# Strawberry picking robot for field research

**Who and why**
- Research groups and growers' trial stations test automatic picking of table-top strawberries.
- They need a battery-driven mobile manipulator: a vehicle with a robot arm, gripper and depth camera, open to their own software.
- Crates stand on a separate trolley, outside this job.

**Volume and maker**
- 40 a year, from a small robot builder.
- No moulds or press dies that need long runs. Two fitters assemble with hand tools.

**In the alley**
- Grass alley, 1.1 m clear. Width at most 950 mm, ground clearance at least 100 mm.
- Turns on the headland within a 1.5 m circle.
- 1 m/s; climbs 10°.
- At most 100 kg.
- Must not tip with the arm stretched sideways on a 5° cross slope.

**Picking**
- Fruit hangs 0.8 to 1.2 m above the ground, up to 600 mm to either side of the machine's centreline.
- Approach level, or from up to 45° below.
- Fruit up to 40 mm across; grip adjustable up to at least 30 N, without bruising ripe fruit.
- Arm repeats within 1 mm.
- One pick in 10 s, image processing excluded.

**Other tools**
- Tool face to ISO 9409-1-50-4-M6.
- 5 kg at that face, tool included.

**Power**
- 48 V; 3.5 hours at a mean 300 W.
- One person changes the battery with the machine on its wheels and no lifting gear.

**Environment and safety**
- Outdoors: dust, dew and splashing water, IP54.
- Two-channel emergency stop, within reach at both ends.
- Wheels and arm hold still without power.

## Design

## What the alley and the fruit ask for

The worst fruit hangs at 1.2 m, 600 mm out, approached from 45° below. The deck is at 350 mm and the shoulder axis (J2) at 350 + 12 + 240 = 602 mm. From there the wrist's first axis (J4) must get about 640 mm away. Links of 400 and 330 mm give 730; two of 300 would fall short.

The ground sets the drive. At the 100 kg limit, a 10° slope with a rolling drag of 0.1 takes 269 N, or 12 N·m a wheel. Turning on the spot is harder, because the tyres scrub sideways.

## Turning in 1.5 m on grass

| Choice | At the brief's limits | Verdict |
|---|---|---|
| Four driven wheels, skid-steered | Pivots within √(830² + 880²) = 1210 mm | Chosen |
| Steered front wheels | 520 wheelbase at 30° of lock: 900 mm radius to the centreline alone | Misses 1.5 m |
| Two driven wheels, two castors | A swivelling 360 x 140 tyre sweeps 386 mm; two leave 178 mm of the 950 width | No room for the body between them |

The track of 690 exceeds the wheelbase of 520, which eases the scrub. With friction of 0.7, a pivot takes 0.7 × 981 × 0.26 / 0.69 / 2 = 129 N a wheel, or 23 N·m, and about 28 with rolling drag. The 250 W gear motors give 25 N·m rated and 45 peak, so a pivot at 100 kg draws on the peak for a few seconds.

Tyres are 360 across. With 260 ones the underside of the 82 mm wheel housings would lie at 89 mm, under the required 100.

Each wheel sits on a 25 mm axle in two 6005 bearings, so the gear motor carries little but torque. There is no suspension.

## An arm that comes from below

A lift with a cross-slide reaches level fruit, but needs a mast and still a wrist for the 45° approach. Six rotary axes do both and fold over the deck.

For the joints, a planetary gear with 6 arcminutes of backlash would lose 1.5 mm at 850 mm, more than the whole tolerance. Strain wave gears of 100 to 1 avoid that and leave the axis hollow for the harness.

| Joint | Needed with 5 kg, arm level | Rated / peak | Gear size |
|---|---|---|---|
| J1 | 8 N·m on a 5° slope, plus acceleration | 87 / 150 | 25 |
| J2 | about 87 N·m | 87 / 150 | 25 |
| J3 | about 38 N·m | 45 / 80 | 20 |
| J4 | about 9.6 N·m | 10 / 28 | 14 |
| J5 | 4.3 N·m from the load | 10 / 28 | 14 |
| J6 | small, load near its axis | 10 / 28 | 14 |

At J2 the load gives 5 × 9.81 × 0.88 = 43 N·m; the arm's own weight, an estimate, gives the rest. The motor matches the gear: 1.25 N·m × 100 × 0.7 = 87.

Each joint is a cartridge with crossed roller bearing, gear, frameless motor, brake, two encoders and drive board. It is run on the bench, then slid into its link. The brakes hold 1.5 × 100 = 150 N·m at J2 and 40 at the wrists.

## Carrying the arm past the deck

The 6 mm deck alone would flex. Four posts under the pedestal lead the load to two 30 x 30 x 2 steel tubes between the side walls. At J2's peak, with the arm pointing forward, each post takes 150 / 0.124 / 2 = 605 N, plus 47 N of weight. That bends a tube to 652 × 198 / 1790 = 72 MPa at its vent hole, against a yield of 235; fatigue there and at the posts' welds is to be worked out.

## Holding a strawberry

One pinion of 11 mm radius drives two racks in opposite ways, so the fingers close on the tool's centreline. They open to 50 mm. The 1.2 N·m gear motor gives 1.2 / (2 × 0.011) = 55 N before friction. Closing takes 130° at 200°/s, or 0.65 s. Rubber pads face the fruit. The camera rides above the gripper on a pipe clamp, so it looks along the approach whichever way the tool points.

## A battery that leaves downwards

Between the tyres on one side there are 160 mm, too few for a 215 mm battery. A door in the end wall would cut away the sheet behind the bar and light. So the battery hangs on a hatch in the floor. The pack is about 110 mm high and passes under the floor at 134. Five keyholes hold the hatch while the screws are tightened. The middle rear screw has a plain hole, goes in last and comes out first: a keyhole there would reach 4.5 mm into the floor's opening and let splashes into the tub. A foam strip round the opening is squeezed from 3 to 2 mm, with steel spacers at the screws. Rubber plugs close the four 5 mm drain holes, which would let in spray and dust if left open; they are pulled out to drain the tub.

## Pieces at 40 a year

| Pieces | Material | Process and what it asks |
|---|---|---|
| Foot, shoulder, upper arm, forearm, wrist housings | Aluminium A356, T6 | Sand cast; walls 3.3 to 4 mm, stock on bored seats |
| Link covers, fingers, seam rings | PA12 | Printed; no mould |
| Joint housings, front flanges | Aluminium 6061-T6 | Turned, drilled |
| Output flanges, rotor shafts, axles, hubs | Steel C45 | Turned; bearing seats ground |
| Tub, tray; side walls | Steel S235; S355 | Laser, bend, weld, powder coat |
| Hood, panels, hatch, strap | Aluminium 5052-H32 | Laser, bend |
| Cross bars, end bar, light channel | Aluminium 6063-T6 | Sawn profile |
| Gripper adapter, body, nose | Aluminium 6061-T6, anodised | Turned, milled |
| Pinion, racks, jaw slides | Steel C45 | Hobbed or milled |

Bought: gears, bearings, motors, brakes, encoders, wheels, battery, wheel drivers, controllers, computer, camera, relay and contactors.

## Wiring and stops

Power and CAN run from board to board through the joints' centre tubes. The gripper's lead loops from a socket at the tool flange. The camera's lead hangs free to the deck, so software must limit the arm to its slack.

A 40 A main fuse feeds two contactors in series. Two stop buttons, one on the control panel and one at the deck's far end, act through a two-channel relay. It cuts the drivers' torque, stops the arm controller and drops the contactors; the brakes close.

## Assembly and service

1. Weld and coat the tub, and glue the hatch's spacers and seal under its floor; fit wheel bearings and motors from inside, then the electronics.
2. Fit hood, control panel, deck and wheels.
3. Bench-run the cartridges, build the arm and bolt it down.
4. Add deck units, gripper and camera; hang the battery last.

The far end panel comes off with the deck in place and opens the fuses and contactors. Covers on the links open the drive boards.

## Check against the brief

- **Volume, 40 a year:** met; no piece needs a mould or die made for long runs. **Two fitters, hand tools:** not met for bearings, dowels and clinch nuts, which need a press; the robot builder must add one, or have suppliers press these parts in.
- **Width 950:** met, 830. **Turning circle 1.5 m:** met, 1.21 with the arm folded.
- **Clearance 100:** met, 127 under the hatch screws.
- **Mass 100 kg:** not shown yet; the estimate of 80 to 90 leaves out the deck units' housing. To be summed piece by piece, then weighed.
- **1 m/s:** met, 6.28 × 0.18 = 1.13. **10° slope:** met, 12 of 25 N·m.
- **Tipping at 5°:** met by sum. Weight holds 80 × 9.81 × 0.345 = 271 N·m; arm and slope take about 121, with the centre of mass taken at 0.5 m.
- **Fruit positions and approach:** the links reach, with 640 of 730 mm at the worst; whether the camera's lead has slack enough on both sides is to be tested.
- **5 kg at the tool face:** to be tested. J2 has no reserve, the gripper counts within the 5 kg, and 5 kg centred ahead of the face would exceed the rating. The arm controller must therefore limit the stretch and the wrist's angles by the tool's mass and centre, to keep J2 and J4 within their ratings; 600 mm out, the load takes 5 × 9.81 × 0.6 = 29 N·m at J2 instead of 43.
- **ISO tool face:** met: four M6 on a 50 circle, 63 spigot, 31.5 recess, 6 pin hole.
- **Own software:** open; both controllers have Ethernet, but access to their commands is to be settled with their makers.
- **Repeat within 1 mm:** to be tested.
- **40 mm fruit:** met, 50. **30 N:** met by sum, 55 / (1 + 2 × 0.15 × 46 / 37.5) = 40 after friction in the guides. **Bruising, and fine adjustment of the grip:** to be tested.
- **10 s a pick:** to be tested. Four 90° moves at 100°/s and two finger strokes take 5 s before acceleration.
- **48 V, 3.5 hours:** met with a new pack, 1050 of 1200 Wh; an eighth lost to ageing uses up the margin. A larger battery, or replacement at that point, is to be agreed with the buyer.
- **Battery change:** to be tried. It needs no lifting gear, but one kneels and lifts about 12 kg. Two loose wooden blocks come with the machine, to push under the pack as it goes up or down and catch it with room for fingers beneath, should it slip off the keyholes. They are 100 mm high, so the hatch, at 130, can fall 30 mm at most; the trial must show whether that height suits soft ground and how easily one person gets them in.
- **IP54:** to be tested on the arm, whose joints are sealed but whose boards have no protective coat and need one against dew. Missed on the base: computer, controller and power unit stand uncovered on the deck. Before release these three need a closed housing, whose heat and mass are to be worked out. The hood and end panels lie metal on metal and need gaskets; the camera's vents and the gripper motor's shaft are open too, and need sealing. The floor hatch, with its seal and plugs, is to be tested.
- **Stops and holding:** two channels and both ends met; wheel brakes hold 1.3 × 40 = 52 N·m against 8 on the slope, the arm's 150 against 87 at J2 and 40 against 9.6 at J4.

Still open: without suspension a wheel can lift on rough ground, so a drive through the buyer's alleys must show whether one axle needs a pivot; and the first castings must be sectioned to look for voids.

The closed housing over the three deck units, the gaskets, seals and board coat still needed for IP54, the two wooden blocks and the controller's load limits are not in the model yet.

design.py (build123d, millimetres) builds the pieces and their assembly, and ends with product, the parts list, where each made piece names the folder of its shop programs. Its other words: bodies: what moves as one, the first standing still; joins: how the copies of a body hold; joints: a tree, each at 0 in the pose drawn; stops: copies that meet at the end of a range; couples: gears, screws, belts and cables; rolls: how it runs on the floor; cables: drawn only; order: each copy with the way it comes from, and how far; show: about six seconds of the product at work; along: threaded on before the wire is fixed; yearly: how many are made in a year; spec: the ratings, loads, sizes and flows of such a product; drives: what moves each axis; tools: tool points with their payload. Part 1 of 4:

FILE: design.py
"""Strawberry-picking mobile manipulator: skid-steer base, six-axis arm, parallel gripper and depth camera."""

import math
from collections import defaultdict
from dataclasses import dataclass
from functools import cache

from build123d import *


# ---------------------------------------------------------------- base
TYRE_D, TYRE_W, KNOB_H, KNOB_ROWS = 360, 140, 6, 20
WHEELBASE, AXLE_Z = 520, TYRE_D / 2
BODY_W, BODY_L = 526, 654
FLOOR_Z, FLOOR_Y, CHIN_Z = 134, 285, 148  # the floor drops behind the end walls
SHEET, WALL_T = 2, 3
HOOD_Z, HOOD_Y, BROW_Z = 305, 264, 255  # top of the hood, where it starts to slope, where the slope ends
LIP_Z, DIP_Z, DIP_W = 235, 222, 204  # the lip and the shallow V in its middle
HOOD_SEAM_Y, SKIRT_H, WALL_FLANGE = 222, 22, 26
HOOD_SCREW_X, HOOD_SCREW_YS = 249, (-195, -65, 65, 195)
PANEL_SCREWS = ((-247, 40), (-168, 24), (0, 24), (168, 24), (247, 40))  # across, and up the slope
LAP_YS, LAP_SCREW_XS, LAP_SCREW_Y = (204, 261), (-205, -45, 45, 205), 253
CONTROL_UP, CONTROL_HOLE = 50, 22.5  # 22 mm panel controls, IEC 60947-5-1
RESET_X, STOP_X, SOCKET_X, START_X, KEY_X = -160, -110, 58, 103, 148
GLAND_AT, CHARGE_AT = (-140, 212), (150, 217)
WALL_SCREWS = ([(165, z) for z in (203, 218)], [(x, z) for x in (-200, 200) for z in (188, 218)])  # they close the mounts for accessories, on each end wall
BAR_L, BUMPER_Z, LIGHT_Z, BAR_SCREW_XS = 490, 162, 183, (-220, 0, 220)
DECK_Z, DECK_W, DECK_L, DECK_T = 350, 490, 488, 6
POST_Y, BAR_Y, POST_T, CROSS_BAR, CROSS_BAR_L, DECK_SCREW_X = 246, 238, 30, 20, 480, 229
ARM_Y, PEDESTAL_D, PEDESTAL_T, SEAT_PITCH = 95, 196, 12, 124
MEMBER, TUBE_WALL, MEMBER_TOP = 30, 2, 297  # cross members under the arm
TRAY_W, TRAY_YS, TRAY_Z = 480, (45, 215), 150
BATTERY, BATTERY_Y, STRAP_W, STRAP_FOOT = (330, 215, 98), -87, 50, 24  # low enough to pass under the standing robot
BATTERY_PLUG, BATTERY_SOCKET, CRADLE_W, CRADLE_LIP = (20, 34, 44), (70, 45), 300, 22  # the socket's place on the battery's side
HATCH, HATCH_Y, HATCH_LAP = (390, 236), -93, 22  # the opening in the floor through which the battery drops
KEYHOLE, HATCH_SLIDE, HATCH_TONGUE, HAND_SLOT = 11, 10, 48, (110, 26)
HATCH_SPACER, HATCH_SEAL, DRAIN_HOLE = (6, 12, 2), (4, 3), 5  # the spacers at the screws set how far the seal, so wide and thick, is squeezed
HATCH_Z = FLOOR_Z - HATCH_SPACER[2]  # the hatch's upper face
UNITS = {  # size, and places on the tray
    "Wheel driver": ((110, 100, 36), ((-160, 100), (160, 100))), "Base controller": ((130, 68, 28), ((0, 84),)),
    "Converter": ((80, 44, 32), ((-178, 190),)), "Safety relay": ((90, 44, 60), ((-66, 190),)),
    "Contactor": ((45, 44, 55), ((100, 190), (28, 190))), "Fuse block": ((70, 44, 28), ((184, 190),)),
    "Precharge resistor": ((50, 20, 16), ((-45, 132),)), "Arm fuse": ((44, 20, 24), ((50, 132),))}
DECK_UNITS = {"Arm controller": ((180, 120, 55), ((-116, -112),)), "Computer": ((86, 56, 70), ((52, -36),)),
              "Stop box": ((44, 44, 44), ((-203, 170),))}
EAR = 7  # from a unit's side to its screw
POWER_UNIT, WEDGE, WEDGE_XS = (225, 64, 32), (30, 28, 3), (-115, 28)  # a wedge's length, width and mean height
AERIAL_AT, EYE_BOLTS = (145, -255), ((226, 0), (226, -175))
DECK_STUD, STUD_L = (66, -120), 90

# Wheel drive, measured outward from the side wall's outer face
WHEEL_PCD, WHEEL_BODY_D, WHEEL_NOSE_D, WHEEL_REAR, WHEEL_FRONT, WHEEL_THREAD = 70, 82, 58, -62, 51, 15
WHEEL_BEARING, WHEEL_BEARING_ZS, WHEEL_SEAL = (25, 47, 12), (-2, 30), (35, 47, 7)
HUB_FACE, HUB_D, HUB_PILOT, RIM_DISC, HUB_WASHER = 80, 90, 45, 3, (17, 40, 6)
MOTOR_L, MOTOR_SHAFT_D, MOTOR_SHAFT_L, MOTOR_SPIGOT, MOTOR_FLANGE, COUPLING = 180, 14, 28.5, 50, 12, (34, -58, -8)
COUPLING_KEY, HUB_KEY = (5, 5, 22, -20), (8, 7, 20, 62.5)  # DIN 6885: width, height, length, middle

# ---------------------------------------------------------------- arm
POSE = (-44, 51.5, -74.5, 15.5, 131, 0)
J2_Z, UPPER_L, FORE_L, J5_Y, J6_Z, FLANGE_Y = 240, 400, 330, 135, 120, 88
SEAM, DRAFT, COVER_T, COVER_GAP, GASKET_T, GASKET_GAP = 0.5, 1, 2.5, 0.5, 2, 1.3
RIM_LIP, FOAM_W, FOAM_T, FOAM_GAP = 0.9, 2, 3, 2.2  # the corner covers seal on a foam strip behind a lip
SHOULDER_D, ELBOW_D, WRIST_D = 98, 91, 74
SHOULDER_WALL, LINK_WALL, WRIST_WALL = 4, 3.5, 3.3
FOOT_SIDE = ((76, 8), (70, 19), (62, 42), (54, 82), (SHOULDER_D / 2, 140))  # radius, height
FOOT_H, FOOT_PCD, FOOT_PILOT, FOOT_PILOT_L, RING_H, SPIGOT_D = FOOT_SIDE[-1][1], 128, 110, 8.5, 4.5, 90
FOOT_SOCKET_Z, FOOT_SOCKET_R = 24, 66
FOOT_SEAT, FOOT_SPOT_FACE, FOOT_RECESS, FOOT_BOSS = 9, 15, 16, 24  # under the foot's bolts, and round them
FOOT_PINS, FOOT_GROOVE, DRAIN_D = (0, 160), (92.5, 2), 3  # angles of the pedestal's dowels; the J1 O-ring's groove
RIB_T, RIB_TOP, GROOVE = 3.5, -3, (1.6, 0.7)
J1_FACE, J2_FACE, J3_FACE, J4_FACE, J5_FACE, J6_FACE = 53, 23, 39, 82, 79, 70  # where the output faces lie
J2_SEAM, J3_SEAM, J4_SEAM, J5_SEAM, J6_SEAM = 61, 61, 64, 61, 52
SEAM_CORD, SEAM_GROOVE, CLAMP_CORD, CLAMP_GROOVE = 1.5, 0.75, 1, 0.6  # O-rings in the joints' seams and under the outer clamp rings
# From each output face to the mouth of the link that houses the joint, and to the middle of the seam's O-ring
MOUTHS = {"J2": J2_SEAM + SEAM - J2_FACE, "J3": J3_SEAM + SEAM - J3_FACE, "J4": J4_FACE - J4_SEAM, "J5": J5_FACE - J5_SEAM, "J6": J6_FACE - J6_SEAM}
SEAM_SEALS = {"J1": FOOT_H - J1_FACE - FOOT_GROOVE[1] / 2} | {joint: mouth + (SEAM_GROOVE - SEAM) / 2 for joint, mouth in MOUTHS.items()}
WRIST_LAND, WRIST_SPOT_FACE = 7, (7, 1)  # the bored land in a wrist's mouth; the seats of its web's screws
SHOULDER_CORNER, WRIST_CORNER, THROAT, STUB_Y, STUB_EDGE, STUB_THROAT = 40, 24, 10, -56, 11, 7
# The openings that the covers close: y, z and corner radius in the plane of the two axes. One core forms the rim and the lugs
SHOULDER_WINDOW = ((-8, 70, 0), (-8, -54, 10), (-70, -54, 0), (-70, 70, 0))
WRIST_1_WINDOW = ((-38, -50, 0), (-38, -12, 10), (7, -12, 14), (7, 36, 10), (50, 36, 0), (50, -50, 0))
WRIST_2_WINDOW = ((28, 50, 0), (28, 14, 6), (-42, 14, 8), (-42, -50, 0), (-70, -50, 0), (-70, 50, 0))
SHOULDER_LUGS, WRIST_1_LUGS, WRIST_2_LUGS = ((30, 26), (31, -38)), ((11, 0),), ((28.5, -3),)  # mirrored
BRIDGE_Z, LUG_Y = (-29, -23), (-42, -32)  # what the wrist covers screw to

# ---------------------------------------------------------------- tool, measured forward from the flange face
FLANGE_PCD, FLANGE_D, FLANGE_RECESS, FLANGE_PILOT, FLANGE_T = 50, 63, 31.5, 6, 10  # ISO 9409-1-50-4-M6: spigot and recess are both 6 long
FLANGE_SCREW_PCD, TOOL_SOCKET_Z, TOOL_BOARD_D, TOOL_BOARD_PITCH, TOOL_WELL = 56, -15.2, 36, 30, 24
TOOL_FLAT, TOOL_FLAT_END = 35.8, -25  # the flat under the tool socket
ADAPTER_D, ADAPTER_L, ADAPTER_FLOOR, ADAPTER_BORE, RADIAL_Z, TONGUE_W = 77, 20, 12, 66, 16, 48
GRIPPER_D, GRIPPER_FLATS, FLATS_Z, NOSE_Z, NOSE_L = 72, 50, 54, 80, 18
GUIDE_Y, SLOT_W, TEE_W, RACK_Z, TEE_Z = 13, 6, 12, (2, 8), (8, 13)  # the two guides, from the nose's back
MODULE, PINION_TEETH, RACK_L, SLIDE_END, PLAY = 1, 22, 32, 9, 0.12
STROKE, OPENING = 25, 5
FINGER_W, FINGER_H, FINGER_L, FINGER_FOOT, FINGER_GROOVE, PAD_T = 13, 19, 46, 8, 1.5, 1
NOSE_SCREW_X, STOP_SCREW_X = 25, 30.75
CLAMP_Z, CLAMP_W, LINER_T, BAND_T, CLAMP_EAR = 42, 20, 5, 2, 53
CAMERA, CAMERA_Y, POST_D, TRIPOD_DEPTH = (90, 25, 25), 98, 6.35, 7  # 1/4-20 UNC tripod socket

PITCH = {2: 0.4, 2.5: 0.45, 3: 0.5, 4: 0.7, 5: 0.8, 6: 1, 8: 1.25}
CLEAR = {2: 2.4, 2.5: 2.9, 3: 3.4, 4: 4.5, 5: 5.5, 6: 6.6, 8: 9}
CAP_HEAD = {2: (3.8, 1.5), 2.5: (4.5, 2), 3: (5.5, 2.5), 4: (7, 3), 5: (8.5, 4), 6: (10, 5), 8: (13, 6)}
BUTTON_HEAD = {4: (7.6, 2.5), 5: (9.5, 3)}
CLINCH_HOLE, CLINCH_BODY = {4: 5.4, 5: 6.4}, {4: 7.9, 5: 8.7}
SLIP, CLOSE, LEAD = 0.03, 0.01, 0.4  # the play of a pilot, that of a dowel or of a pilot that centres a gear, and a lead-in
TIGHT, JOURNAL, BOND, DRAW = 0.02, 0.01, 0.02, 0.2  # under size for a dowel, over size for a bearing, room for retaining compound, gap behind an outer clamp ring
FRONT_PRESS, RIM_GROWTH = 0.05, 0.03  # a front flange in its motor housing, H7/r6, and how much that widens the housing's rim
CORNERS, BOARD_T = (45, 135, 225, 315), 1.6
SKIN, CLOCK_PIN = 1.5, (3, 8)  # cast stock beside a machined floor; the dowel that clocks a cartridge or the tool flange
FOOT_SLOT = (7, 6 + CLOSE, 8)  # for the foot's dowel: length, width and depth
FLOAT, WASHER_SET, LIP_W = 1, 0.8, 3  # room behind a rear rotor bearing, and how far its wave washer is squeezed; width of the inner lip seals
SUB = Mode.SUBTRACT


def spaced(count, first=0):
    return tuple(first + k * 360 / count for k in range(count))


def circle_of(pcd, angles, z=0):
    return [Rot(0, 0, a) * Pos(pcd / 2, 0, z) for a in angles]


@dataclass(eq=False)
class Size:
    """One size of joint cartridge. Depths run from the output face inward."""
    gear: int  # strain wave frame size
    od: float
    pcd: float  # the long screws
    screw: float
    screws: int
    lengths: tuple  # of those that close the cartridge, and of those that go on into the link
    plate: tuple  # output flange: diameter, thickness, neck
    out: tuple  # screws of the driven link: circle, thread, length, angles
    dowel: tuple  # diameter, angle
    web: float  # of the driven link
    roller: tuple  # crossed roller bearing
    seal: tuple  # output seal
    ring: float  # inner clamp ring
    ring_spigot: float  # how far that ring reaches into the bearing, to back its lip
    cup: tuple  # flexspline, with the catalogue's holes: boss, bore, length, screw circle, screws, thread, screw length
    spline: tuple  # circular spline: diameter, width, screw circle, screws, screw length
    flange: tuple  # motor housing: front depth, flange thickness, body diameter
    motor: tuple  # diameter, stack, end winding, air gap diameter, rotor bore, depth of the stack
    ball: tuple  # rotor bearings, and the depth of the front one
    washer: float  # thickness of the wave washer
    tube: tuple
    bush: tuple  # carries the tube's free end in the rotor shaft
    tube_seal: float  # its diameter in the wave generator's hub
    brake: tuple
    board: tuple  # diameter, circle of its posts, ways of its two bus plugs, the inner plug's mouth from the axis

    def __post_init__(self):
        self.clamp0 = self.plate[1] + 0.5
        self.roller0 = self.clamp0 + self.seal[2] + 1
        self.roller1 = self.roller0 + self.roller[2]
        self.gear0 = self.roller0 + 1.5
        self.ring0 = self.roller1 - self.ring_spigot
        self.cup0 = self.roller1 + self.ring
        self.spline0 = self.cup0 + self.cup[2]
        self.spline1 = self.spline0 + self.spline[1]
        self.pitch_d = 2.54 * self.gear
        self.boss_t = round(0.084 * self.pitch_d, 1)
        self.shared = self.spline[2] == self.pcd  # the long screws pass through the circular spline
        self.motor0, self.seat = self.flange[0], self.flange[0] + self.flange[1]
        self.stack0, self.stack1 = self.motor[5], self.motor[5] + self.motor[1]
        self.mouth = min(self.stack0 - self.motor[2] - 0.5, self.motor0 + 4)  # the front flange's seat
        self.wall0 = self.stack1 + self.motor[2] + 0.5
        self.wall1 = self.wall0 + self.ball[2] + 1
        self.rear0 = self.wall0 - FLOAT  # the rear rotor bearing
        self.magnet0 = self.wall1 + self.brake[1] + 0.5
        self.reader0 = self.magnet0 + 3.5
        self.board0 = self.reader0 + BOARD_T + 3.5  # the height of the plug between them
        self.peg_y = 1.25 * (self.board[2] - 1)
        self.shaft0 = self.spline0 - 5.2
        self.hub0 = self.shaft0 - LIP_W - 0.5
        self.barrel = self.od + 1  # the links are bored to this
        self.clock = circle_of(self.pcd, [180 / self.screws])
        self.shaft_bore = self.tube[0] + 1
        self.flat = self.ball[0] / 2 - 1.5  # the set screw's flat, from the axis
        self.head = self.clamp0 - self.screw - 0.7  # the driven link's floor clears the screw heads
        self.closing = spaced(self.screws)[::3]
        self.mounting = tuple(a for a in spaced(self.screws) if a not in self.closing)


LARGE = dict(roller=(40, 65, 10), seal=(45, 55, 3), plate=(62, 7, 45), dowel=(4, 22.5), web=7, washer=0.5, tube=(12, 10), bush=(12, 14, 10), tube_seal=18, brake=(46, 10), board=(60, 53, 6, 15))
S25 = Size(gear=25, od=89, pcd=75, screw=4, screws=12, lengths=(55, 65), out=(52, 5, 12, spaced(8)), ring=4.2, ring_spigot=0, cup=(40, 20, 21.8, 30, 8, 6, 16),
           spline=(85, 10, 75, 12, 0), flange=(57.5, 7.5, 66), motor=(60, 25, 4.5, 43, 33, 69.5), ball=(20, 32, 7, 62), **LARGE)
S20 = Size(gear=20, od=83, pcd=77, screw=3, screws=12, lengths=(55, 65), out=(52, 5, 12, spaced(8)), ring=2.2, ring_spigot=1.5, cup=(32, 16, 21.3, 24, 8, 5, 16),
           spline=(70, 7.5, 62, 12, 12), flange=(58.5, 6, 66), motor=(60, 13, 4.5, 43, 33, 67.5), ball=(20, 32, 7, 60), **LARGE)
S14 = Size(gear=14, od=66, pcd=60, screw=3, screws=9, lengths=(50, 55), plate=(52, 5, 30), out=(46, 3, 8, spaced(6)[1:]), dowel=(3, 0), web=4,
           roller=(25, 41, 8), seal=(30, 36, 2), ring=2, ring_spigot=0, cup=(23, 11, 18.5, 17, 6, 4, 10), spline=(50, 6, 44, 6, 12), flange=(49, 7, 54),
           motor=(50, 8, 4, 35, 26, 56), ball=(15, 24, 5, 49), washer=0.3, tube=(8, 6.5), bush=(8, 10, 8), tube_seal=12, brake=(36, 8), board=(50, 43, 4, 12))
POST_ANGLES, SEAT_RING = spaced(3, 60), {S25: 9, S20: 9, S14: 7}
LEAD_ANGLE, BRAKE_ANGLE, TUBE_ANGLE, PLUG_H = 120, 207, 240, 3.1  # on a drive board: the plugs of motor, brake and the harness in the centre tube
BOARD_TURN, LINK_PLUG_IN, PLUG_OUT = LEAD_ANGLE - 90, 6, 7  # the outer plug's mouth from the board's edge; how far a mated plug stands out
LEAD_SLOT = (12, 5)  # passes the motor's plug
PEG_BACK, PEG_D = 3.22, 1.7  # the pegs of a Nano-Fit plug, behind its mouth


@dataclass(eq=False)
class Beam:
    """Upper arm or forearm: an open tray with a barrel at each end. Its rim is z = 0, and it runs along x."""
    length: float
    barrels: tuple  # diameter at the seam and depth, for each end
    back: float
    wall: float  # of the tray
    edge: float  # radius of the back's long edges
    dome: tuple  # the cover's height and edge radius
    screws: tuple  # along the link
    grooves: tuple
    ribs: tuple  # where the diagonals, which take the tray's torsion, meet its sides

    def radius(self, end):
        return self.barrels[end][0] / 2 + self.barrels[end][1] * math.tan(math.radians(DRAFT))

    def half(self, x):
        return self.radius(0) + (self.radius(1) - self.radius(0)) * x / self.length

    def screw_spots(self):
        """The end pairs stand further out, beside the joints."""
        return [(x, side * (self.half(x) - (17 if x in self.screws[1:-1] else 8.5))) for x in self.screws for side in (-1, 1)]


UPPER_RIM, FORE_RIM = 138, 0
UPPER = Beam(UPPER_L, ((SHOULDER_D, UPPER_RIM - J2_SEAM - SEAM), (ELBOW_D, UPPER_RIM - J3_SEAM - SEAM)), 42, 4, 30, (28, 26), (15, 138, 262, 385), (-14, 0, 14),
             (50, 138, 200, 262, 350))
FORE = Beam(FORE_L, ((ELBOW_D, J3_SEAM - FORE_RIM), (WRIST_D, J4_SEAM - FORE_RIM)), 36, LINK_WALL, 26, (30, 27), (10, 115, 255, 315), (-8, 0, 8), (45, 115, 185, 255, 300))


# ---------------------------------------------------------------- features
def rod(d, z0, z1, mode=Mode.ADD):
    with Locations((0, 0, (z0 + z1) / 2)):
        Cylinder(d / 2, abs(z1 - z0), mode=mode)


def bore(d, z0, z1):
    rod(d, z0, z1, SUB)


def tapped(m, z0, z1):
    """A blind thread from z0 to z1, drilled three pitches further."""
    bore(m, z0, z1)
    bore(round(m - PITCH[m] + 0.01, 1) if m > 3 else m - PITCH[m], z1, z1 + math.copysign(3 * PITCH[m], z1 - z0))


def block(x0, x1, y0, y1, z0, z1, mode=Mode.ADD):
    with Locations(((x0 + x1) / 2, (y0 + y1) / 2, (z0 + z1) / 2)):
        Box(abs(x1 - x0), abs(y1 - y0), abs(z1 - z0), mode=mode)


def hexagon(flats, z0, z1, mode=Mode.ADD):
    with BuildSketch(Plane.XY.offset(z0)) as sketch:
        RegularPolygon(flats / 2, 6, major_radius=False)
    add(extrude(sketch.sketch, z1 - z0, mode=Mode.PRIVATE), mode=mode)


def turned(*outline, mode=Mode.ADD):
    """Revolves an outline of (diameter, z) or (diameter, z, chamfer) about z."""
    corners, points = [Vector(p[0] / 2, p[1]) for p in outline], []
    for k, here in enumerate(corners):
        cut = outline[k][2] if len(outline[k]) > 2 else 0
        beside = (corners[k - 1], corners[(k + 1) % len(corners)])
        points += [here + (other - here).normalized() * cut for other in beside] if cut else [here]
    with BuildSketch(Plane.XZ) as sketch:
        Polygon(*points, align=None)
    add(revolve(sketch.sketch, Axis.Z, mode=Mode.PRIVATE), mode=mode)


def rounded(plane, corners):
    """A sketch through corners (u, v, radius)."""
    with BuildSketch(plane) as sketch:
        Polygon(*[c[:2] for c in corners], align=None)
        for u, v, radius in corners:
            if radius:
                fillet(sketch.vertices().sort_by_distance((u, v, 0))[0], radius)
    return sketch.sketch


def strip(plane, line, thickness, width):
    """Sheet bent along a centre line, with an inside radius of one thickness."""
    with BuildSketch(plane) as section:
        with BuildLine():
            FilletPolyline(*line, radius=1.5 * thickness)
        trace(line_width=thickness)
    extrude(section.sketch, width / 2, dir=plane.z_dir, both=True)


TO_Y, FROM_Y, TO_X, FROM_X, DOWN = Rot(-90, 0, 0), Rot(90, 0, 0), Rot(0, 90, 0), Rot(0, -90, 0), Rot(180, 0, 0)  # where a feature's z points


# ---------------------------------------------------------------- standard parts
@cache
def make_cap_screw(m, length):
    head, key = CAP_HEAD[m]
    with BuildPart() as screw:
        turned((0, -length), (m, -length, 0.12 * m), (m, 0), (head, 0), (head, m, 0.1 * m), (0, m))
        hexagon(key, 0.45 * m, m, SUB)
    return screw.part


@cache
def make_button_screw(m, length):
    head, key = BUTTON_HEAD[m]
    with BuildPart() as screw:
        turned((0, -length), (m, -length, 0.12 * m), (m, 0), (head, 0), (head, 0.08 * m), (0.9 * head, 0.22 * m), (0.45 * head, 0.55 * m), (0, 0.55 * m))
        hexagon(key, 0.2 * m, m, SUB)
    return screw.part


@cache
def make_set_screw(m, length):
    with BuildPart() as screw:
        turned((0, -length), (m, -length, 0.12 * m), (m, 0), (0, 0))
        hexagon(m / 2, -0.5 * m, 0, SUB)
    return screw.part


@cache
def make_stud(m, length):
    with BuildPart() as stud:
        turned((0, -length), (m, -length, 0.12 * m), (m, 0, 0.12 * m), (0, 0))
    return stud.part


@cache
def make_dowel(d, length):
    with BuildPart() as pin:
        turned((0, 0), (d, 0, 0.1 * d), (d, length, 0.1 * d), (0, length))
    return pin.part


@cache
def make_ring(inside, outside, width):
    with BuildPart() as ring:
        turned((inside, 0), (outside, 0), (outside, width), (inside, width))
    return ring.part


@cache
def make_clinch_nut(m):
    with BuildPart() as nut:
        turned((m, -0.9), (CLINCH_HOLE[m], -0.9), (CLINCH_HOLE[m], 0), (CLINCH_BODY[m], 0), (CLINCH_BODY[m], 2), (m, 2))
    return nut.part


@cache
def make_ball_bearing(inside, outside, width, outer):
    split = inside + 0.32 * (outside - inside)
    race = lambda d: [(d, 0.7 * width), (d - 0.12 * (outside - inside), width / 2), (d, 0.3 * width)]
    with BuildPart() as ring:
        if outer:  # with its seals, set back from the faces, and the row of balls that runs in the inner ring's groove
            lip = outside - 0.3 * (outside - inside)
            turned((split + 0.1, 0.3), (lip, 0.3), (lip, 0), (outside, 0, 0.3), (outside, width, 0.3), (lip, width), (lip, width - 0.3), (split + 0.1, width - 0.3), *race(split + 0.1))
        else:
            turned((inside, width, 0.3), (split, width), *race(split), (split, 0), (inside, 0, 0.3))
    return ring.part


@cache
def make_shaft_seal(inside, outside, width):
    lip = inside + 0.3 * (outside - inside)
    with BuildPart() as seal:
        turned((inside + 0.5, 0), (outside, 0, 0.2), (outside, width), (outside - 1.6, width), (outside - 1.6, 0.4 * width), (lip, 0.4 * width), (lip, 0.85 * width),
               (inside, 0.85 * width), (inside, 0.6 * width))
    return seal.part


@cache
def make_o_ring(inside, cord):
    with BuildPart() as ring:
        Torus((inside + cord) / 2, cord / 2)
    return ring.part


@cache
def make_wave_washer(seat, thick):
    """Three waves, drawn into the bearing and the shoulder that they press on."""
    r, low, high = seat / 2, -WASHER_SET / 2, FLOAT - thick + WASHER_SET / 2
    with BuildPart() as washer:
        with BuildSketch(Plane.XZ):
            with BuildLine():
                waves = [Spline([(x * r, z + lift) for x, z in ((-1, low), (-0.48, high), (0.48, low), (1, high))], tangents=[(1, 0)] * 4) for lift in (0, thick)]
                for end in (0, 1):
                    Line(waves[0] @ end, waves[1] @ end)
            make_face()
        extrude(amount=r, both=True)
        rod(seat - 0.4, -FLOAT, 2 * FLOAT, Mode.INTERSECT)
        bore(seat - 2.6, -FLOAT, 2 * FLOAT)
    return washer.part


@cache
def make_key(width, height, length):
    with BuildPart() as key:
        with BuildSketch():
            SlotOverall(length, width)
        extrude(amount=height)
    return key.part


@cache
def make_panel_nut(thread, flats, height):
    with BuildPart() as nut:
        hexagon(flats, 0, height)
        bore(thread, 0, height)
    return nut.part


# ---------------------------------------------------------------- joint cartridge
@cache
def make_output_flange(s):
    """Its shoulder is ground to suit the bearing, so that the inner clamp ring nips that by 0.01 and lies solid under the flexspline."""
    plate, thick, neck = s.plate
    boss, pilot, _, cup_pcd, cup_screws, cup_m, cup_length = s.cup
    end, tube = s.cup0 + s.boss_t - 0.5, s.tube[0] + 2 * BOND
    with BuildPart() as flange:
        turned((tube, 0, LEAD), (plate - SLIP, 0, LEAD), (plate - SLIP, thick), (neck, thick), (neck, s.roller0, LEAD), (s.roller[0], s.roller0),
               (s.roller[0], s.ring0, LEAD), (pilot - CLOSE, s.ring0), (pilot - CLOSE, end, LEAD), (tube, end, 0.3))
        with Locations(circle_of(s.out[0], s.out[3])):
            bore(s.out[1], 0, thick)
        with Locations(circle_of(s.out[0], [s.dowel[1]])):
            bore(s.dowel[0] - TIGHT, 0, thick)
        with Locations(circle_of(cup_pcd, spaced(cup_screws))):
            tapped(cup_m, s.ring0, s.cup0 + s.boss_t - cup_length - 1.6)
    return flange.part


@cache
def make_outer_clamp_ring(s):
    seal, lip = s.seal[1], s.seal[1] - 2
    with BuildPart() as ring:
        turned((seal, s.clamp0, 0.3), (s.od, s.clamp0, 0.2), (s.od, s.gear0 - DRAW, 0.2), (s.roller[1], s.gear0 - DRAW, 0.3), (s.roller[1], s.roller0), (lip, s.roller0),
               (lip, s.roller0 - 1), (seal, s.roller0 - 1))
        with Locations(circle_of(s.pcd, spaced(s.screws))):
            bore(CLEAR[s.screw], s.clamp0, s.gear0)
    return ring.part


@cache
def make_inner_clamp_ring(s):
    spigot = [(s.roller[0] - PLAY, s.ring0, 0.3), (s.roller[0] - PLAY, s.roller1)] if s.ring_spigot else []
    with BuildPart() as ring:
        turned((s.cup[1], s.ring0, 0.3), *spigot, (s.plate[2], s.roller1, 0.3), (s.plate[2], s.cup0 - 0.6), (s.cup[0], s.cup0 - 0.6), (s.cup[0], s.cup0), (s.cup[1], s.cup0, 0.3))
        with Locations(circle_of(s.cup[3], spaced(s.cup[4]))):
            bore(CLEAR[s.cup[5]], s.ring0, s.cup0)
    return ring.part


@cache
def make_gear_housing(s):
    room, end, groove = round(s.pitch_d + 2), s.motor0 + 4 * s.shared, s.roller[1] + 3 * CLAMP_CORD
    shoulder = [(s.seal[1], s.roller1), (s.seal[1], s.cup0 - 1), (room, s.cup0 - 1)] if room > s.seal[1] + 2 else [(room, s.roller1)]
    with BuildPart() as housing:
        turned((s.od, end, LEAD), (s.od, s.gear0, 0.2), (groove, s.gear0), (groove, s.gear0 + CLAMP_GROOVE), (s.roller[1], s.gear0 + CLAMP_GROOVE, 0.3), (s.roller[1], s.roller1),
               *shoulder, (room, s.spline0, 0.3), (s.spline[0], s.spline0), (s.spline[0], end, LEAD))
        with Locations(circle_of(s.pcd, spaced(s.screws))):
            bore(CLEAR[s.screw], s.gear0, end)
        if not s.shared:
            with Locations(circle_of(s.spline[2], spaced(s.spline[3], 15))):
                tapped(3, s.spline0, s.spline1 - s.spline[4] - 1)
    return housing.part


@cache
def make_front_flange(s):
    shaft, outer, width, at = s.ball
    seat, boss, seal, lip = s.motor[0] + 2 + FRONT_PRESS, outer + 6, shaft + 6, shaft + 4.6
    face = s.motor0 + 0.5 if s.shared else s.spline1 + 3.5
    nose = min(at - 4, face)
    hub = [(seal + 5, nose, 0.3), (seal + 5, face)] if nose < face else []
    spigot = [(seat, face, 0.3)] if s.shared else [(s.spline[0] - CLOSE, face, 0.3), (s.spline[0] - CLOSE, s.motor0), (seat, s.motor0)]  # centres the motor in the gear housing
    with BuildPart() as flange:
        turned((seal, nose, 0.3), *hub, *spigot, (seat, s.mouth, LEAD), (boss, s.mouth), (boss, at + width, 0.3), (outer + BOND, at + width, 0.3), (outer + BOND, at),
               (lip, at), (lip, at - 1), (seal, at - 1))
    return flange.part


@cache
def make_motor_housing(s):
    stator, body, outer = s.motor[0], s.flange[2] - SLIP, s.ball[1]
    rim = s.spline[0] - CLOSE - RIM_GROWTH if s.shared else s.od
    with BuildPart() as housing:
        turned((stator + 2, s.motor0, 0.3), (rim, s.motor0, LEAD), (rim, s.seat, 0.2), (body, s.seat), (body, s.wall1, 0.8), (outer - 3, s.wall1), (outer - 3, s.wall1 - 1),
               (outer + CLOSE, s.wall1 - 1), (outer + CLOSE, s.wall0, 0.3), (stator - 3, s.wall0), (stator - 3, s.stack1), (stator + 2 * BOND, s.stack1), (stator + 2 * BOND, s.mouth, 0.3), (stator + 2, s.mouth))
        with Locations(circle_of(s.pcd, s.closing)):
            bore(s.screw, s.motor0, s.seat)
        with Locations(circle_of(s.pcd, s.mounting)):
            bore(CLEAR[s.screw], s.motor0, s.seat)
        with Locations(circle_of(s.board[1], POST_ANGLES)):
            bore(2.5, s.wall0, s.wall1)
        with Locations(s.clock):
            bore(CLOCK_PIN[0] - TIGHT, s.motor0, s.seat)
        with BuildSketch(Plane.XY.offset(s.wall0)):
            with Locations(circle_of(s.board[1] - 2, [LEAD_ANGLE])):
                SlotOverall(*LEAD_SLOT, rotation=90)
        extrude(amount=s.wall1 - s.wall0, mode=SUB)
    return housing.part


@cache
def make_rotor_shaft(s):
    d, _, width, at = s.ball
    journal, seat, end = d + JOURNAL, s.motor[4] - 2 * BOND, s.magnet0 + 2.5
    with BuildPart() as shaft:
        turned((s.shaft_bore, s.shaft0, 0.2), (journal - 2, s.shaft0, LEAD), (journal - 2, s.spline1 - 0.3), (journal, s.spline1 - 0.3, 0.5), (journal, at + width), (d + 2.5, at + width),
               (d + 2.5, s.stack0), (seat, s.stack0, LEAD), (seat, s.stack1), (seat + 2, s.stack1), (seat + 2, s.stack1 + 1.5), (d + 2.5, s.stack1 + 1.5),
               (d + 2.5, s.rear0), (journal, s.rear0), (journal, s.wall1, 0.3), (d - 1.04, s.wall1), (d - 1.04, s.magnet0, 0.2), (d - 2.04, s.magnet0), (d - 2.04, end, 0.3),
               (s.bush[1], end, 0.3), (s.bush[1], end - s.bush[2]), (s.shaft_bore, end - s.bush[2]))
        block(s.flat, d, -d, d, s.shaft0, s.spline0, SUB)  # for the wave generator's set screw
        block(s.flat + 0.5, d, -d, d, s.wall1 + 2, s.magnet0, SUB)  # drives the brake disc
    return shaft.part


@cache
def make_centre_tube(s):
    with BuildPart() as tube:
        turned((s.tube[1], 0.5, 0.2), (s.tube[0], 0.5, 0.3), (s.tube[0], s.reader0 + 2.5, 0.3), (s.tube[1], s.reader0 + 2.5, 0.2))
    return tube.part


@cache
def make_drive_board(s):
    with BuildPart() as board:
        rod(s.board[0], 0, BOARD_T)
        bore(s.tube[1] + 1, 0, BOARD_T)
        with Locations(circle_of(s.board[1], [a - BOARD_TURN for a in POST_ANGLES])):
            bore(2.7, 0, BOARD_T)
        for angle, r in ((0, s.board[0] / 2 - LINK_PLUG_IN - PEG_BACK), (TUBE_ANGLE, s.board[3] + PEG_BACK)):
            with Locations([Rot(0, 0, angle - BOARD_TURN) * Pos(r, y) for y in (-s.peg_y, s.peg_y)]):
                bore(PEG_D, 0, BOARD_T)
    return board.part


@cache
def make_roller_bearing(inside, outside, width, outer):
    pitch, v, mid = (inside + outside) / 2 - 0.5, 0.26 * width, width / 2
    with BuildPart() as ring:
        if outer:
            turned((pitch + 0.5, 0), (outside, 0, 0.4), (outside, width, 0.4), (pitch + 0.5, width), (pitch + 0.5, mid + v), (pitch + 0.5 + 2 * v, mid), (pitch + 0.5, mid - v))
        else:
            turned((inside, 0, 0.4), (pitch - 0.5, 0), (pitch - 0.5, mid - v), (pitch, mid - v), (pitch + 2 * v, mid), (pitch, mid + v), (pitch - 0.5, mid + v),
                   (pitch - 0.5, width), (inside, width, 0.4))
    return ring.part


@cache
def make_circular_spline(s):
    with BuildPart() as spline:
        turned((1.002 * s.pitch_d, s.spline0), (s.spline[0], s.spline0, 0.5), (s.spline[0], s.spline1, 0.5), (1.002 * s.pitch_d, s.spline1))
        with Locations(circle_of(s.spline[2], spaced(s.spline[3], 0 if s.shared else 15))):
            bore(s.screw + 0.5, s.spline0, s.spline1)
    return spline.part


@cache
def make_flexspline(s):
    d, t, (boss, pilot, _, pcd, count, m, _) = 0.993 * s.pitch_d, 0.012 * s.pitch_d, s.cup
    with BuildPart() as cup:
        turned((pilot, s.cup0), (boss, s.cup0), (boss, s.cup0 + t / 2), (d - t, s.cup0 + t / 2, 3.5 * t), (d - t, s.spline0 - t), (d, s.spline0), (d, s.spline1),
               (d - 3 * t, s.spline1), (d - 3 * t, s.cup0 + 1.5 * t, 3 * t), (boss, s.cup0 + 1.5 * t), (boss, s.cup0 + s.boss_t), (pilot, s.cup0 + s.boss_t))
        with Locations(circle_of(pcd, spaced(count))):
            bore(m + 0.5, s.cup0, s.cup0 + s.boss_t)
    return cup.part


@cache
def make_wave_generator(s):
    d, hub, race, ball, back = s.ball[0] - 2, s.ball[0] + 7, 0.82 * s.pitch_d, 0.07 * s.pitch_d, s.spline1 - 0.3
    lip = [(d, s.hub0 + LIP_W), (s.tube_seal, s.hub0 + LIP_W)] * (s.tube_seal < d) + [(s.tube_seal, s.hub0, 0.3)]  # the seat of the tube's seal
    with BuildPart() as plug:
        turned(*lip, (hub, s.hub0, 0.3), (hub, s.spline0), (race - 0.8 * ball, s.spline0), (race - 0.8 * ball, s.spline0 + 1.5), (race + 0.8 * ball, s.spline0 + 1.5),
               (race + 0.8 * ball, s.spline0), (0.95 * s.pitch_d, s.spline0, 0.3), (0.95 * s.pitch_d, back), (race + 0.8 * ball, back), (race + 0.8 * ball, back - 1.5),
               (race - 0.8 * ball, back - 1.5), (race - 0.8 * ball, back), (d, back))
        with Locations(Pos(0, 0, s.shaft0 + 2.6) * TO_X):
            bore(3, 0, hub)
    return plug.part


@cache
def make_stator(s):
    with BuildPart() as stack:
        turned((s.motor[3], s.stack0), (s.motor[0], s.stack0), (s.motor[0], s.stack1), (s.motor[3], s.stack1))
        with Locations(circle_of(s.motor[3], spaced(18))):
            block(-1.2, 1.2, -0.6, 0.6, s.stack0, s.stack1, SUB)
    return stack.part


@cache
def make_windings(s):
    inner, outer, tall = s.motor[3] + 2.6, s.motor[0] - 3.6, s.motor[2]
    with BuildPart() as coils:
        for z, way in ((s.stack0, -1), (s.stack1, 1)):
            turned((inner, z), (outer, z), (outer, z + way * tall, 1.2), (inner, z + way * tall, 1.2))
    return coils.part


@cache
def make_rotor(s):
    outer = s.motor[3] - 1.2
    with BuildPart() as rotor:
        turned((s.motor[4], s.stack0), (outer, s.stack0), (outer, s.stack1), (s.motor[4], s.stack1))
        with Locations(circle_of(outer, spaced(20))):
            block(-2, 2, -0.25, 0.25, s.stack0, s.stack1, SUB)
    return rotor.part


@cache
def make_brake(s):
    (d, high), z, hole = s.brake, s.wall1, s.ball[0] + 4
    with BuildPart() as brake:
        turned((hole, z), (s.board[0], z), (s.board[0], z + 2), (d, z + 2), (d, z + high, 0.5), (hole, z + high), (hole, z + 4.1), (d - 5, z + 4.1), (d - 5, z + 2.4), (hole, z + 2.4))
        with Locations(circle_of(s.board[1], POST_ANGLES)):
            bore(CLEAR[2.5], z, z + 2)
        with Locations(circle_of(s.board[1] - 2, [LEAD_ANGLE])):
            block(-2.3, 8, -LEAD_SLOT[0] / 2, LEAD_SLOT[0] / 2, z, z + 2, SUB)
    return brake.part


@cache
def make_brake_disc(s):
    d, z = s.ball[0], s.wall1 + 2
    with BuildPart() as disc:
        turned((d - 1, z), (d + 3, z), (d + 3, z + 0.5), (s.brake[0] - 6, z + 0.5), (s.brake[0] - 6, z + 2), (d + 3, z + 2), (d + 3, s.magnet0 - 0.2), (d - 1, s.magnet0 - 0.2))
        block(s.flat + 0.53, d / 2, -4.5, 4.5, z, s.magnet0 - 0.2)
    return disc.part


@cache
def make_encoder_reader(s):
    with BuildPart() as reader:
        rod(s.board[1] - 8, 0, BOARD_T)
        with Locations(circle_of(s.board[1], POST_ANGLES)):
            block(-6, 0, -2.5, 2.5, 0, BOARD_T)
            rod(5, 0, s.board0 - s.reader0)
            bore(2.7, 0, s.board0 - s.reader0)
        bore(s.tube[0] + 9, 0, BOARD_T)
    return reader.part


@cache
def make_standoff(length):
    with BuildPart() as post:
        hexagon(4.5, 0, length)
        rod(2.5, -6, 0)
        bore(2.5, length - 7, length)
    return post.part


# ---------------------------------------------------------------- arm links
# Each cartridge's own frame in the link that houses it, and in the link that it drives
UPPER_FRAME = Location(Plane((0, UPPER_RIM, 0), (0, 0, 1), (0, 1, 0)))
FORE_FRAME = Location(Plane((0, FORE_RIM, 0), (0, 0, 1), (0, -1, 0)))
J1_IN, J1_ON = Pos(0, 0, J1_FACE - J2_Z) * Rot(0, 0, -90), Pos(0, 0, J1_FACE)
J2_IN, J2_ON = Pos(0, 0, J2_FACE - UPPER_RIM), Pos(0, J2_FACE, 0) * TO_Y
J3_IN, J3_ON = Pos(UPPER_L, 0, J3_FACE - UPPER_RIM) * Rot(0, 0, 180), Pos(0, 0, FORE_RIM - J3_FACE) * DOWN
J4_IN, J4_ON = Pos(FORE_L, 0, FORE_RIM - J4_FACE) * Rot(0, 0, 180), Pos(0, J4_FACE - J5_Y, 0) * FROM_Y * Rot(0, 0, 90)
J5_IN, J5_ON = Pos(0, 0, J5_FACE) * DOWN * Rot(0, 0, 90), Pos(0, 0, J5_FACE - J6_Z) * DOWN
J6_IN, J6_ON = Pos(0, J6_FACE, 0) * FROM_Y * Rot(0, 0, 90), Pos(0, 0, J6_FACE - FLANGE_Y) * DOWN * Rot(0, 0, 30)


def seat_ring(s, outside):
    """The ring in a barrel that centres a cartridge and takes its long screws."""
    rod(outside, s.seat, s.seat + SEAT_RING[s])
    bore(s.flange[2], s.seat, s.seat + SEAT_RING[s])
    with Locations((0, 0, s.seat + LEAD / 2)):
        Cone(s.flange[2] / 2 + LEAD, s.flange[2] / 2, LEAD, mode=SUB)
    with Locations(circle_of(s.pcd, s.mounting)):
        bore(s.screw, s.seat, s.seat + SEAT_RING[s])
    with Locations(s.clock):
        bore(CLOCK_PIN[0] + 0.1, s.seat, s.seat + SEAT_RING[s])


def bored_barrel(s, outside, z0, z1):
    turned((s.barrel, z0), (outside, z0), (outside, z1), (s.barrel, z1))


def sealed_mouth(s, outside, joint, length=None):
    """The barrel that a cartridge slides into, with the groove for the seam's O-ring."""
    mouth = MOUTHS[joint]
    bored_barrel(s, outside, mouth, mouth + length if length else s.seat)
    bore(s.barrel + 2 * SEAM_CORD + 0.2, mouth, mouth + SEAM_GROOVE)


def output_web(s, outside, way, spot_faced=False):
    """The web in a driven link, with its pilot for the output flange and a way for the harness."""
    back = -s.web - WRIST_SPOT_FACE[1] * spot_faced
    rod(outside, back, s.head)
    bore(s.plate[0], 0, s.head)
    with Locations((0, 0, s.head - LEAD / 2)):
        Cone(s.plate[0] / 2, s.plate[0] / 2 + LEAD, LEAD, mode=SUB)
    bore(way, back, 0)
    with Locations(circle_of(s.out[0], s.out[3])):
        bore(CLEAR[s.out[1]], -s.web, 0)
        if spot_faced:
            bore(WRIST_SPOT_FACE[0], back, -s.web)
    with Locations(circle_of(s.out[0], [s.dowel[1]])):
        bore(s.dowel[0] + CLOSE, back, 0)


WAY = 30  # through each web


def foot_body(wall=0.0):
    side = [(r - wall, z) for r, z in FOOT_SIDE]
    with BuildPart() as body:
        with BuildSketch(Plane.XZ):
            with BuildLine():
                Spline(*side)
                Polyline(side[-1], (0, FOOT_H), (0, 0), (side[0][0] + 0.3, 0), side[0])
            make_face()
        revolve(axis=Axis.Z)
    return body.part


FOOT_SOCKET = Rot(0, 0, -90) * Pos(0, 0, FOOT_SOCKET_Z) * TO_X
FOOT_DRAIN = Rot(0, 0, -110) * Pos(0, 0, J1_FACE + S25.head + SKIN + DRAIN_D / 2 + 0.2) * TO_X
FOOT_BOLTS = circle_of(FOOT_PCD, CORNERS)


def foot_recesses():
    with Locations(FOOT_BOLTS):
        turned((0, FOOT_SEAT + SKIN), (FOOT_RECESS, FOOT_SEAT + SKIN), (FOOT_RECESS + 3.6, 100), (0, 100), mode=SUB)


def foot_flange(inside, lead=0):
    with BuildPart() as flange:
        with Locations(FOOT_BOLTS):
            turned((0, 8), (FOOT_BOSS, 8), (FOOT_BOSS + 3.6, 100), (0, 100))
        add(foot_body(SHOULDER_WALL / 2), mode=Mode.INTERSECT)
        turned((inside, 0, lead), (148, 0), (148, 8), (inside, 8))
        with Locations(FOOT_SOCKET):
            rod(20, FOOT_SOCKET_R - 8, FOOT_SOCKET_R - 2.5)
    return flange.part


@cache
def make_foot():
    with BuildPart() as foot:
        add(foot_body())
        add(foot_body(SHOULDER_WALL), mode=SUB)
        add(foot_flange(FOOT_PILOT, LEAD))
        bore(FOOT_PILOT, 0, FOOT_PILOT_L)
        with Locations(J1_ON):
            output_web(S25, 115, WAY)
            rod(115, S25.head, S25.head + SKIN)
        bore(SPIGOT_D + 1, J1_FACE + S25.head, FOOT_H)
        bore(FOOT_GROOVE[0], FOOT_H - FOOT_GROOVE[1], FOOT_H)
        with Locations((0, 0, FOOT_H - LEAD / 2)):
            Cone(FOOT_GROOVE[0] / 2, FOOT_GROOVE[0] / 2 + LEAD, LEAD, mode=SUB)
        foot_recesses()
        with Locations(FOOT_BOLTS):
            bore(CLEAR[8], 0, FOOT_SEAT)
            bore(FOOT_SPOT_FACE, FOOT_SEAT, FOOT_SEAT + SKIN)
        with BuildSketch(*circle_of(FOOT_PCD, FOOT_PINS[:1])):  # the pilot centres the foot, so the dowel only clocks it
            SlotOverall(*FOOT_SLOT[:2])
        extrude(amount=FOOT_SLOT[2], mode=SUB)
        with Locations(FOOT_DRAIN):  # lets out what passes the seam
            bore(DRAIN_D, 50, 70)
        with Locations(FOOT_SOCKET):  # M12 supply and bus socket
            bore(17, FOOT_SOCKET_R - 2, 80)
            bore(12, FOOT_SOCKET_R - 10, 80)
    return foot.part


@cache
def elbow_body(d, corner, wall, reach_y, reach_z):
    """Two barrels that meet square: round at the outer corner and blended in the throat."""
    r, sy, sz, arc = d / 2 - wall, math.copysign(1, reach_y), math.copysign(1, reach_z), (1, math.sqrt(0.5), 1)

    def rail(shift, radius):  # barrel, bend and barrel, shifted toward the throat
        p = [Vector(0, sy * y, sz * z) for y, z in ((abs(reach_y), shift), (shift + radius, shift), (shift, shift), (shift, shift + radius), (shift, abs(reach_z)))]
        return p[:2], p[1:4], p[3:]

    skin = []
    for apex in (rail(r, THROAT + wall), rail(-r, corner - wall)):
        for side in (Vector(r, 0, 0), Vector(-r, 0, 0)):
            for middle, crest in zip(rail(0, THROAT), apex):
                weights = arc if len(middle) == 3 else (1, 1)
                skin.append(Face.make_bezier_surface([[m + side, c + side, c] for m, c in zip(middle, crest)], [[w * v for v in arc] for w in weights]))
    rims = [e for face in skin for e in face.edges()]
    ends = [Face(Wire([e for e in rims if all(abs(tuple(e @ t)[k] - reach) < 1e-6 for t in (0, 0.5, 1))])) for k, reach in ((1, reach_y), (2, reach_z))]
    return Solid(Shell(skin + ends)).fix()


def shoulder_body(wall=0.0):
    return elbow_body(SHOULDER_D, SHOULDER_CORNER, wall, J2_SEAM, FOOT_H + RING_H + SEAM - J2_Z)


def wrist_1_body(wall=0.0):
    return elbow_body(WRIST_D, WRIST_CORNER, wall, J4_SEAM + SEAM - J5_Y, J5_SEAM)

@cache
def wrist_2_body(wall=0.0):
    with BuildPart() as body:
        with Locations(TO_Y):
            rod(WRIST_D - 2 * wall, STUB_Y + wall, J6_SEAM)
        rod(WRIST_D - 0.3 - 2 * wall, J5_SEAM + SEAM - J6_Z, 0)
        fillet([e for e in body.edges() if e.geom_type not in (GeomType.LINE, GeomType.CIRCLE)], STUB_THROAT + wall)
        fillet(body.faces().filter_by(Axis.Y).sort_by(Axis.Y)[0].edges(), STUB_EDGE - wall)
    return body.part


@cache
def window(corners, gap=0.0):
    with BuildPart() as room:
        outline = rounded(Plane.YZ, corners)
        extrude(offset(outline, -gap, mode=Mode.PRIVATE) if gap else outline, 60, both=True)
    return room.part


def mirrored(spots):
    return [(side * u, v) for u, v in spots for side in (-1, 1)]


# Cover screws: z points out of the link, from the face of the lug
SHOULDER_SCREWS = [Pos(x, SHOULDER_WINDOW[0][0], z) * FROM_Y for x, z in mirrored(SHOULDER_LUGS)]
WRIST_1_SCREWS = [Pos(x, y, BRIDGE_Z[0]) * DOWN for x, y in mirrored(WRIST_1_LUGS)]
WRIST_2_SCREWS = [Pos(x, LUG_Y[0], z) * FROM_Y for x, z in mirrored(WRIST_2_LUGS)]
SHOULDER_GRIP, WRIST_1_GRIP, WRIST_2_GRIP, BEAM_GRIP = 14, 3, 5, 12  # cover under the screw heads


@cache
def shoulder_lugs():
    with BuildPart() as lugs:
        with Locations(Pos(0, SHOULDER_WINDOW[0][0], 0) * TO_Y):
            for x, z in mirrored(SHOULDER_LUGS):
                with Locations((x, -z, 0)):
                    rod(9, 0, 9)
                    block(0, math.copysign(18, x), -4.5, 4.5, 0, 9)
        add(shoulder_body(SHOULDER_WALL - 1.5), mode=Mode.INTERSECT)
    return lugs.part


@cache
def make_shoulder():
    seat, top = J1_FACE + S25.seat - J2_Z, FOOT_H + RING_H + SEAM - J2_Z
    with BuildPart() as link:
        add(shoulder_body())
        add(shoulder_body(SHOULDER_WALL), mode=SUB)
        add(window(SHOULDER_WINDOW), mode=SUB)
        add(shoulder_lugs())
        turned((82, seat), (SPIGOT_D, seat, LEAD), (SPIGOT_D, top), (SHOULDER_D - 2, top), (SHOULDER_D - 2, top + 4), (82, top + 4))
        with Locations(J1_IN):
            seat_ring(S25, 84)
        with Locations(J2_ON):
            rod(SHOULDER_D - 1, 0, J2_SEAM - J2_FACE)
            output_web(S25, SHOULDER_D - 1, WAY)
            bore(S25.barrel, S25.head, J2_SEAM - J2_FACE)
        with Locations(SHOULDER_SCREWS):
            bore(3, -9, 0)
    return link.part


@cache
def wrist_1_lugs():
    low, high = BRIDGE_Z
    with BuildPart() as lugs:
        with Locations(TO_Y):
            rod(WRIST_D - 4, -4.5, 4.5)
            bore(WRIST_D - 14, -4.5, 4.5)
            block(-21, 21, -high, -low, -4.5, 4.5)
        block(-40, 40, -5, 5, low, 3, Mode.INTERSECT)
        add(wrist_1_body(WRIST_WALL - 0.2), mode=Mode.INTERSECT)
        block(-6.5, 6.5, -5, 5, low, high, SUB)  # lets a driver through to the web
    return lugs.part


@cache
def make_wrist_1():
    with BuildPart() as link:
        add(wrist_1_body())
        add(wrist_1_body(WRIST_WALL), mode=SUB)
        add(window(WRIST_1_WINDOW), mode=SUB)
        add(wrist_1_lugs())
        with Locations(J4_ON):
            output_web(S14, WRIST_D - 2, WAY, spot_faced=True)
            bored_barrel(S14, WRIST_D - 2, S14.head, MOUTHS["J4"] - SEAM)
        with Locations(J5_IN):
            sealed_mouth(S14, WRIST_D - 2, "J5", WRIST_LAND)
            seat_ring(S14, WRIST_D - 6)
        with Locations(WRIST_1_SCREWS):
            bore(2.5, BRIDGE_Z[0] - BRIDGE_Z[1], 0)
    return link.part


@cache
def wrist_2_lugs():
    with BuildPart() as lugs:
        with Locations(TO_Y):
            for x, z in mirrored(WRIST_2_LUGS):
                with Locations((x, -z, 0)):
                    rod(8, *LUG_Y)
                    block(0, math.copysign(6.5, x), -4, 4, *LUG_Y)
    return lugs.part


@cache
def make_wrist_2():
    with BuildPart() as link:
        add(wrist_2_body())
        add(wrist_2_body(WRIST_WALL), mode=SUB)
        add(window(WRIST_2_WINDOW), mode=SUB)
        add(wrist_2_lugs())
        with Locations(J5_ON):
            output_web(S14, WRIST_D - 2, WAY, spot_faced=True)
            bored_barrel(S14, WRIST_D - 2, S14.head, MOUTHS["J5"] - SEAM)
        with Locations(J6_IN):
            sealed_mouth(S14, WRIST_D - 2, "J6", WRIST_LAND)
            seat_ring(S14, WRIST_D - 6)
        with Locations(WRIST_2_SCREWS):
            bore(2.5, LUG_Y[0] - LUG_Y[1], 0)
    return link.part


@cache
def make_rim_strip(body, opening, outer, inner, high):
    """A band along the edge of an opening, between two depths under the skin."""
    with BuildPart() as band:
        add(body(outer))
        add(body(inner), mode=SUB)
        add(window(opening), mode=Mode.INTERSECT)
        add(window(opening, high), mode=SUB)
    return band.part


def corner_cover(body, opening, screws, m, grip, grooves=()):
    """The screw heads seal on the nylon itself."""
    with BuildPart() as posts:
        with Locations(screws):
            rod(CAP_HEAD[m][0] + 3.5, 0, 45)
        add(body(COVER_T / 2), mode=Mode.INTERSECT)
    with BuildPart() as cover:
        add(body())
        add(body(COVER_T), mode=SUB)
        add(window(opening, COVER_GAP), mode=Mode.INTERSECT)
        add(posts.part)
        for x in grooves:
            with BuildPart(mode=SUB):
                block(x - GROOVE[0] / 2, x + GROOVE[0] / 2, -80, 80, -80, 80)
                add(window(opening, 5), mode=Mode.INTERSECT)
                add(body(GROOVE[1]), mode=SUB)
        add(make_rim_strip(body, opening, RIM_LIP, RIM_LIP + FOAM_W + 0.3, FOAM_GAP), mode=SUB)
        with Locations(screws):
            bore(CLEAR[m], 0, grip)
            bore(CAP_HEAD[m][0] + 0.7, grip, 50)
    return cover.part


@cache
def make_shoulder_cover():
    return corner_cover(shoulder_body, SHOULDER_WINDOW, SHOULDER_SCREWS, 3, SHOULDER_GRIP, UPPER.grooves)


@cache
def make_wrist_1_cover():
    return corner_cover(wrist_1_body, WRIST_1_WINDOW, WRIST_1_SCREWS, 2.5, WRIST_1_GRIP, (-6, 0, 6))


@cache
def make_wrist_2_cover():
    return corner_cover(wrist_2_body, WRIST_2_WINDOW, WRIST_2_SCREWS, 2.5, WRIST_2_GRIP)


def beam_corners(b, inset):
    """Where the straight sides meet the two barrels."""
    lean = math.asin((b.radius(0) - b.radius(1)) / b.length)
    return [(end * b.length + (b.radius(end) - inset) * math.sin(lean), side * (b.radius(end) - inset) * math.cos(lean)) for end, side in ((0, -1), (1, -1), (1, 1), (0, 1))]


def beam_outline(b, inset=0.0, z=0.0):
    p = beam_corners(b, inset)
    with BuildSketch(Plane.XY.offset(z)) as outline:
        with BuildLine():
            Line(p[0], p[1])
            ThreePointArc(p[1], (b.length + b.radius(1) - inset, 0), p[2])
            Line(p[2], p[3])
            ThreePointArc(p[3], (inset - b.radius(0), 0), p[0])
        make_face()
    return outline.sketch


@cache
def beam_body(b, wall=0.0):
    slope, tray = math.tan(math.radians(DRAFT)), b.wall * wall / LINK_WALL
    back = b.back - tray
    with BuildPart() as body:
        for depth in (0, back):
            with BuildSketch(Plane.XY.offset(-depth)):
                Polygon(*beam_corners(b, tray + 0.3 + depth * slope), align=None)
        loft(ruled=True)
        fillet(body.edges().group_by(Axis.Z)[0].sort_by(SortBy.LENGTH)[-2:], b.edge - tray)
        for end, (d, depth) in enumerate(b.barrels):
            with Locations((end * b.length, 0, -depth / 2)):
                Cone(d / 2 - wall, b.radius(end) - wall, depth, rotation=(0, 0, 180 * (1 - end)))
        fillet([e for e in body.edges() if e.geom_type not in (GeomType.LINE, GeomType.CIRCLE) and e.center().Z < -1
                or e.geom_type == GeomType.CIRCLE and abs(e.center().Z + back) < 0.01], THROAT + wall)
    return body.part


@cache
def beam_lugs(b):
    with BuildPart() as lugs:
        for x, y in b.screw_spots():
            with Locations((x, y, 0)):
                rod(9, -9, 0)
                block(-4.5, 4.5, 0, math.copysign(b.half(x) - 2, y) - y, -9, 0)
    return lugs.part


@cache
def beam_ribs(b):
    nodes = [Vector(x, (-1) ** k * (b.half(x) - b.wall)) for k, x in enumerate(b.ribs)]
    with BuildPart() as ribs:
        with BuildSketch(Plane.XY.offset(RIB_TOP)):
            for start, end in zip(nodes, nodes[1:]):
                SlotCenterPoint((start + end) / 2, end, RIB_T)
        extrude(amount=-b.back - THROAT)
        add(beam_body(b, LINK_WALL / 2), mode=Mode.INTERSECT)
    return ribs.part


def beam_shell(b):
    add(beam_body(b))
    add(beam_body(b, LINK_WALL), mode=SUB)
    add(beam_lugs(b))
    add(beam_ribs(b))
    with Locations(b.screw_spots()):
        bore(3, -9, 0)


@cache
def make_upper_arm():
    with BuildPart() as link:
        beam_shell(UPPER)
        for joint, s, frame, d in (("J2", S25, J2_IN, SHOULDER_D), ("J3", S20, J3_IN, ELBOW_D)):
            with Locations(frame):
                sealed_mouth(s, d - 2, joint)
                seat_ring(s, d - 2)
    return link.part


@cache
def make_forearm():
    with BuildPart() as link:
        beam_shell(FORE)
        with Locations(J3_ON):
            output_web(S20, ELBOW_D - 2, WAY)
            bored_barrel(S20, ELBOW_D - 2, S20.head, MOUTHS["J3"] - SEAM)
        with Locations(J4_IN):
            sealed_mouth(S14, WRIST_D - 2, "J4")
            seat_ring(S14, WRIST_D - 2)
    return link.part


@cache
def make_beam_cover(b):
    high, edge = b.dome
    with BuildPart() as room:
        extrude(beam_outline(b, COVER_T), high - COVER_T)
        fillet(room.edges().group_by(Axis.Z)[-1], edge - COVER_T)
        with Locations(b.screw_spots()):
            bore(9, 0, high)
    with BuildPart() as cover:
        extrude(beam_outline(b, z=GASKET_GAP), high - GASKET_GAP)
        fillet(cover.edges().group_by(Axis.Z)[-1], edge)
        add(room.part, mode=SUB)
        with Locations(b.screw_spots()):
            rod(9, 0, GASKET_GAP)
            bore(3.9, 0, BEAM_GRIP)
            bore(6.5, BEAM_GRIP, high)
        with BuildSketch(Plane.XY.offset(high)):
            with Locations([(b.length / 2, y) for y in b.grooves]):
                SlotCenterToCenter(b.length, GROOVE[0])
        extrude(amount=-GROOVE[1], mode=SUB)
    return cover.part


@cache
def make_beam_gasket(b):
    with BuildPart() as gasket:
        extrude(beam_outline(b, 0.3), GASKET_T)
        extrude(beam_outline(b, LINK_WALL), GASKET_T, mode=SUB)
    return gasket.part


# ---------------------------------------------------------------- tool flange, gripper and camera
@cache
def make_seam_ring(outside, inside):
    return make_ring(inside + 0.15, outside, RING_H)


TOOL_BACK, TOOL_NECK = J6_SEAM + SEAM - FLANGE_Y, WRIST_D - 4
TOOL_FLOOR = J6_FACE + S14.web - FLANGE_Y
TOOL_SPACER = 1
TOOL_BOARD_Z = TOOL_FLOOR + TOOL_SPACER
TOOL_BOARD_POSTS = circle_of(TOOL_BOARD_PITCH, (90, 270))
TOOL_SOCKET = Pos(0, 0, TOOL_SOCKET_Z) * FROM_X
FLANGE_SCREWS = circle_of(FLANGE_SCREW_PCD, spaced(8, 22.5))
FLANGE_CLOCK, FLANGE_SINK = circle_of(FLANGE_SCREW_PCD, [0]), 5
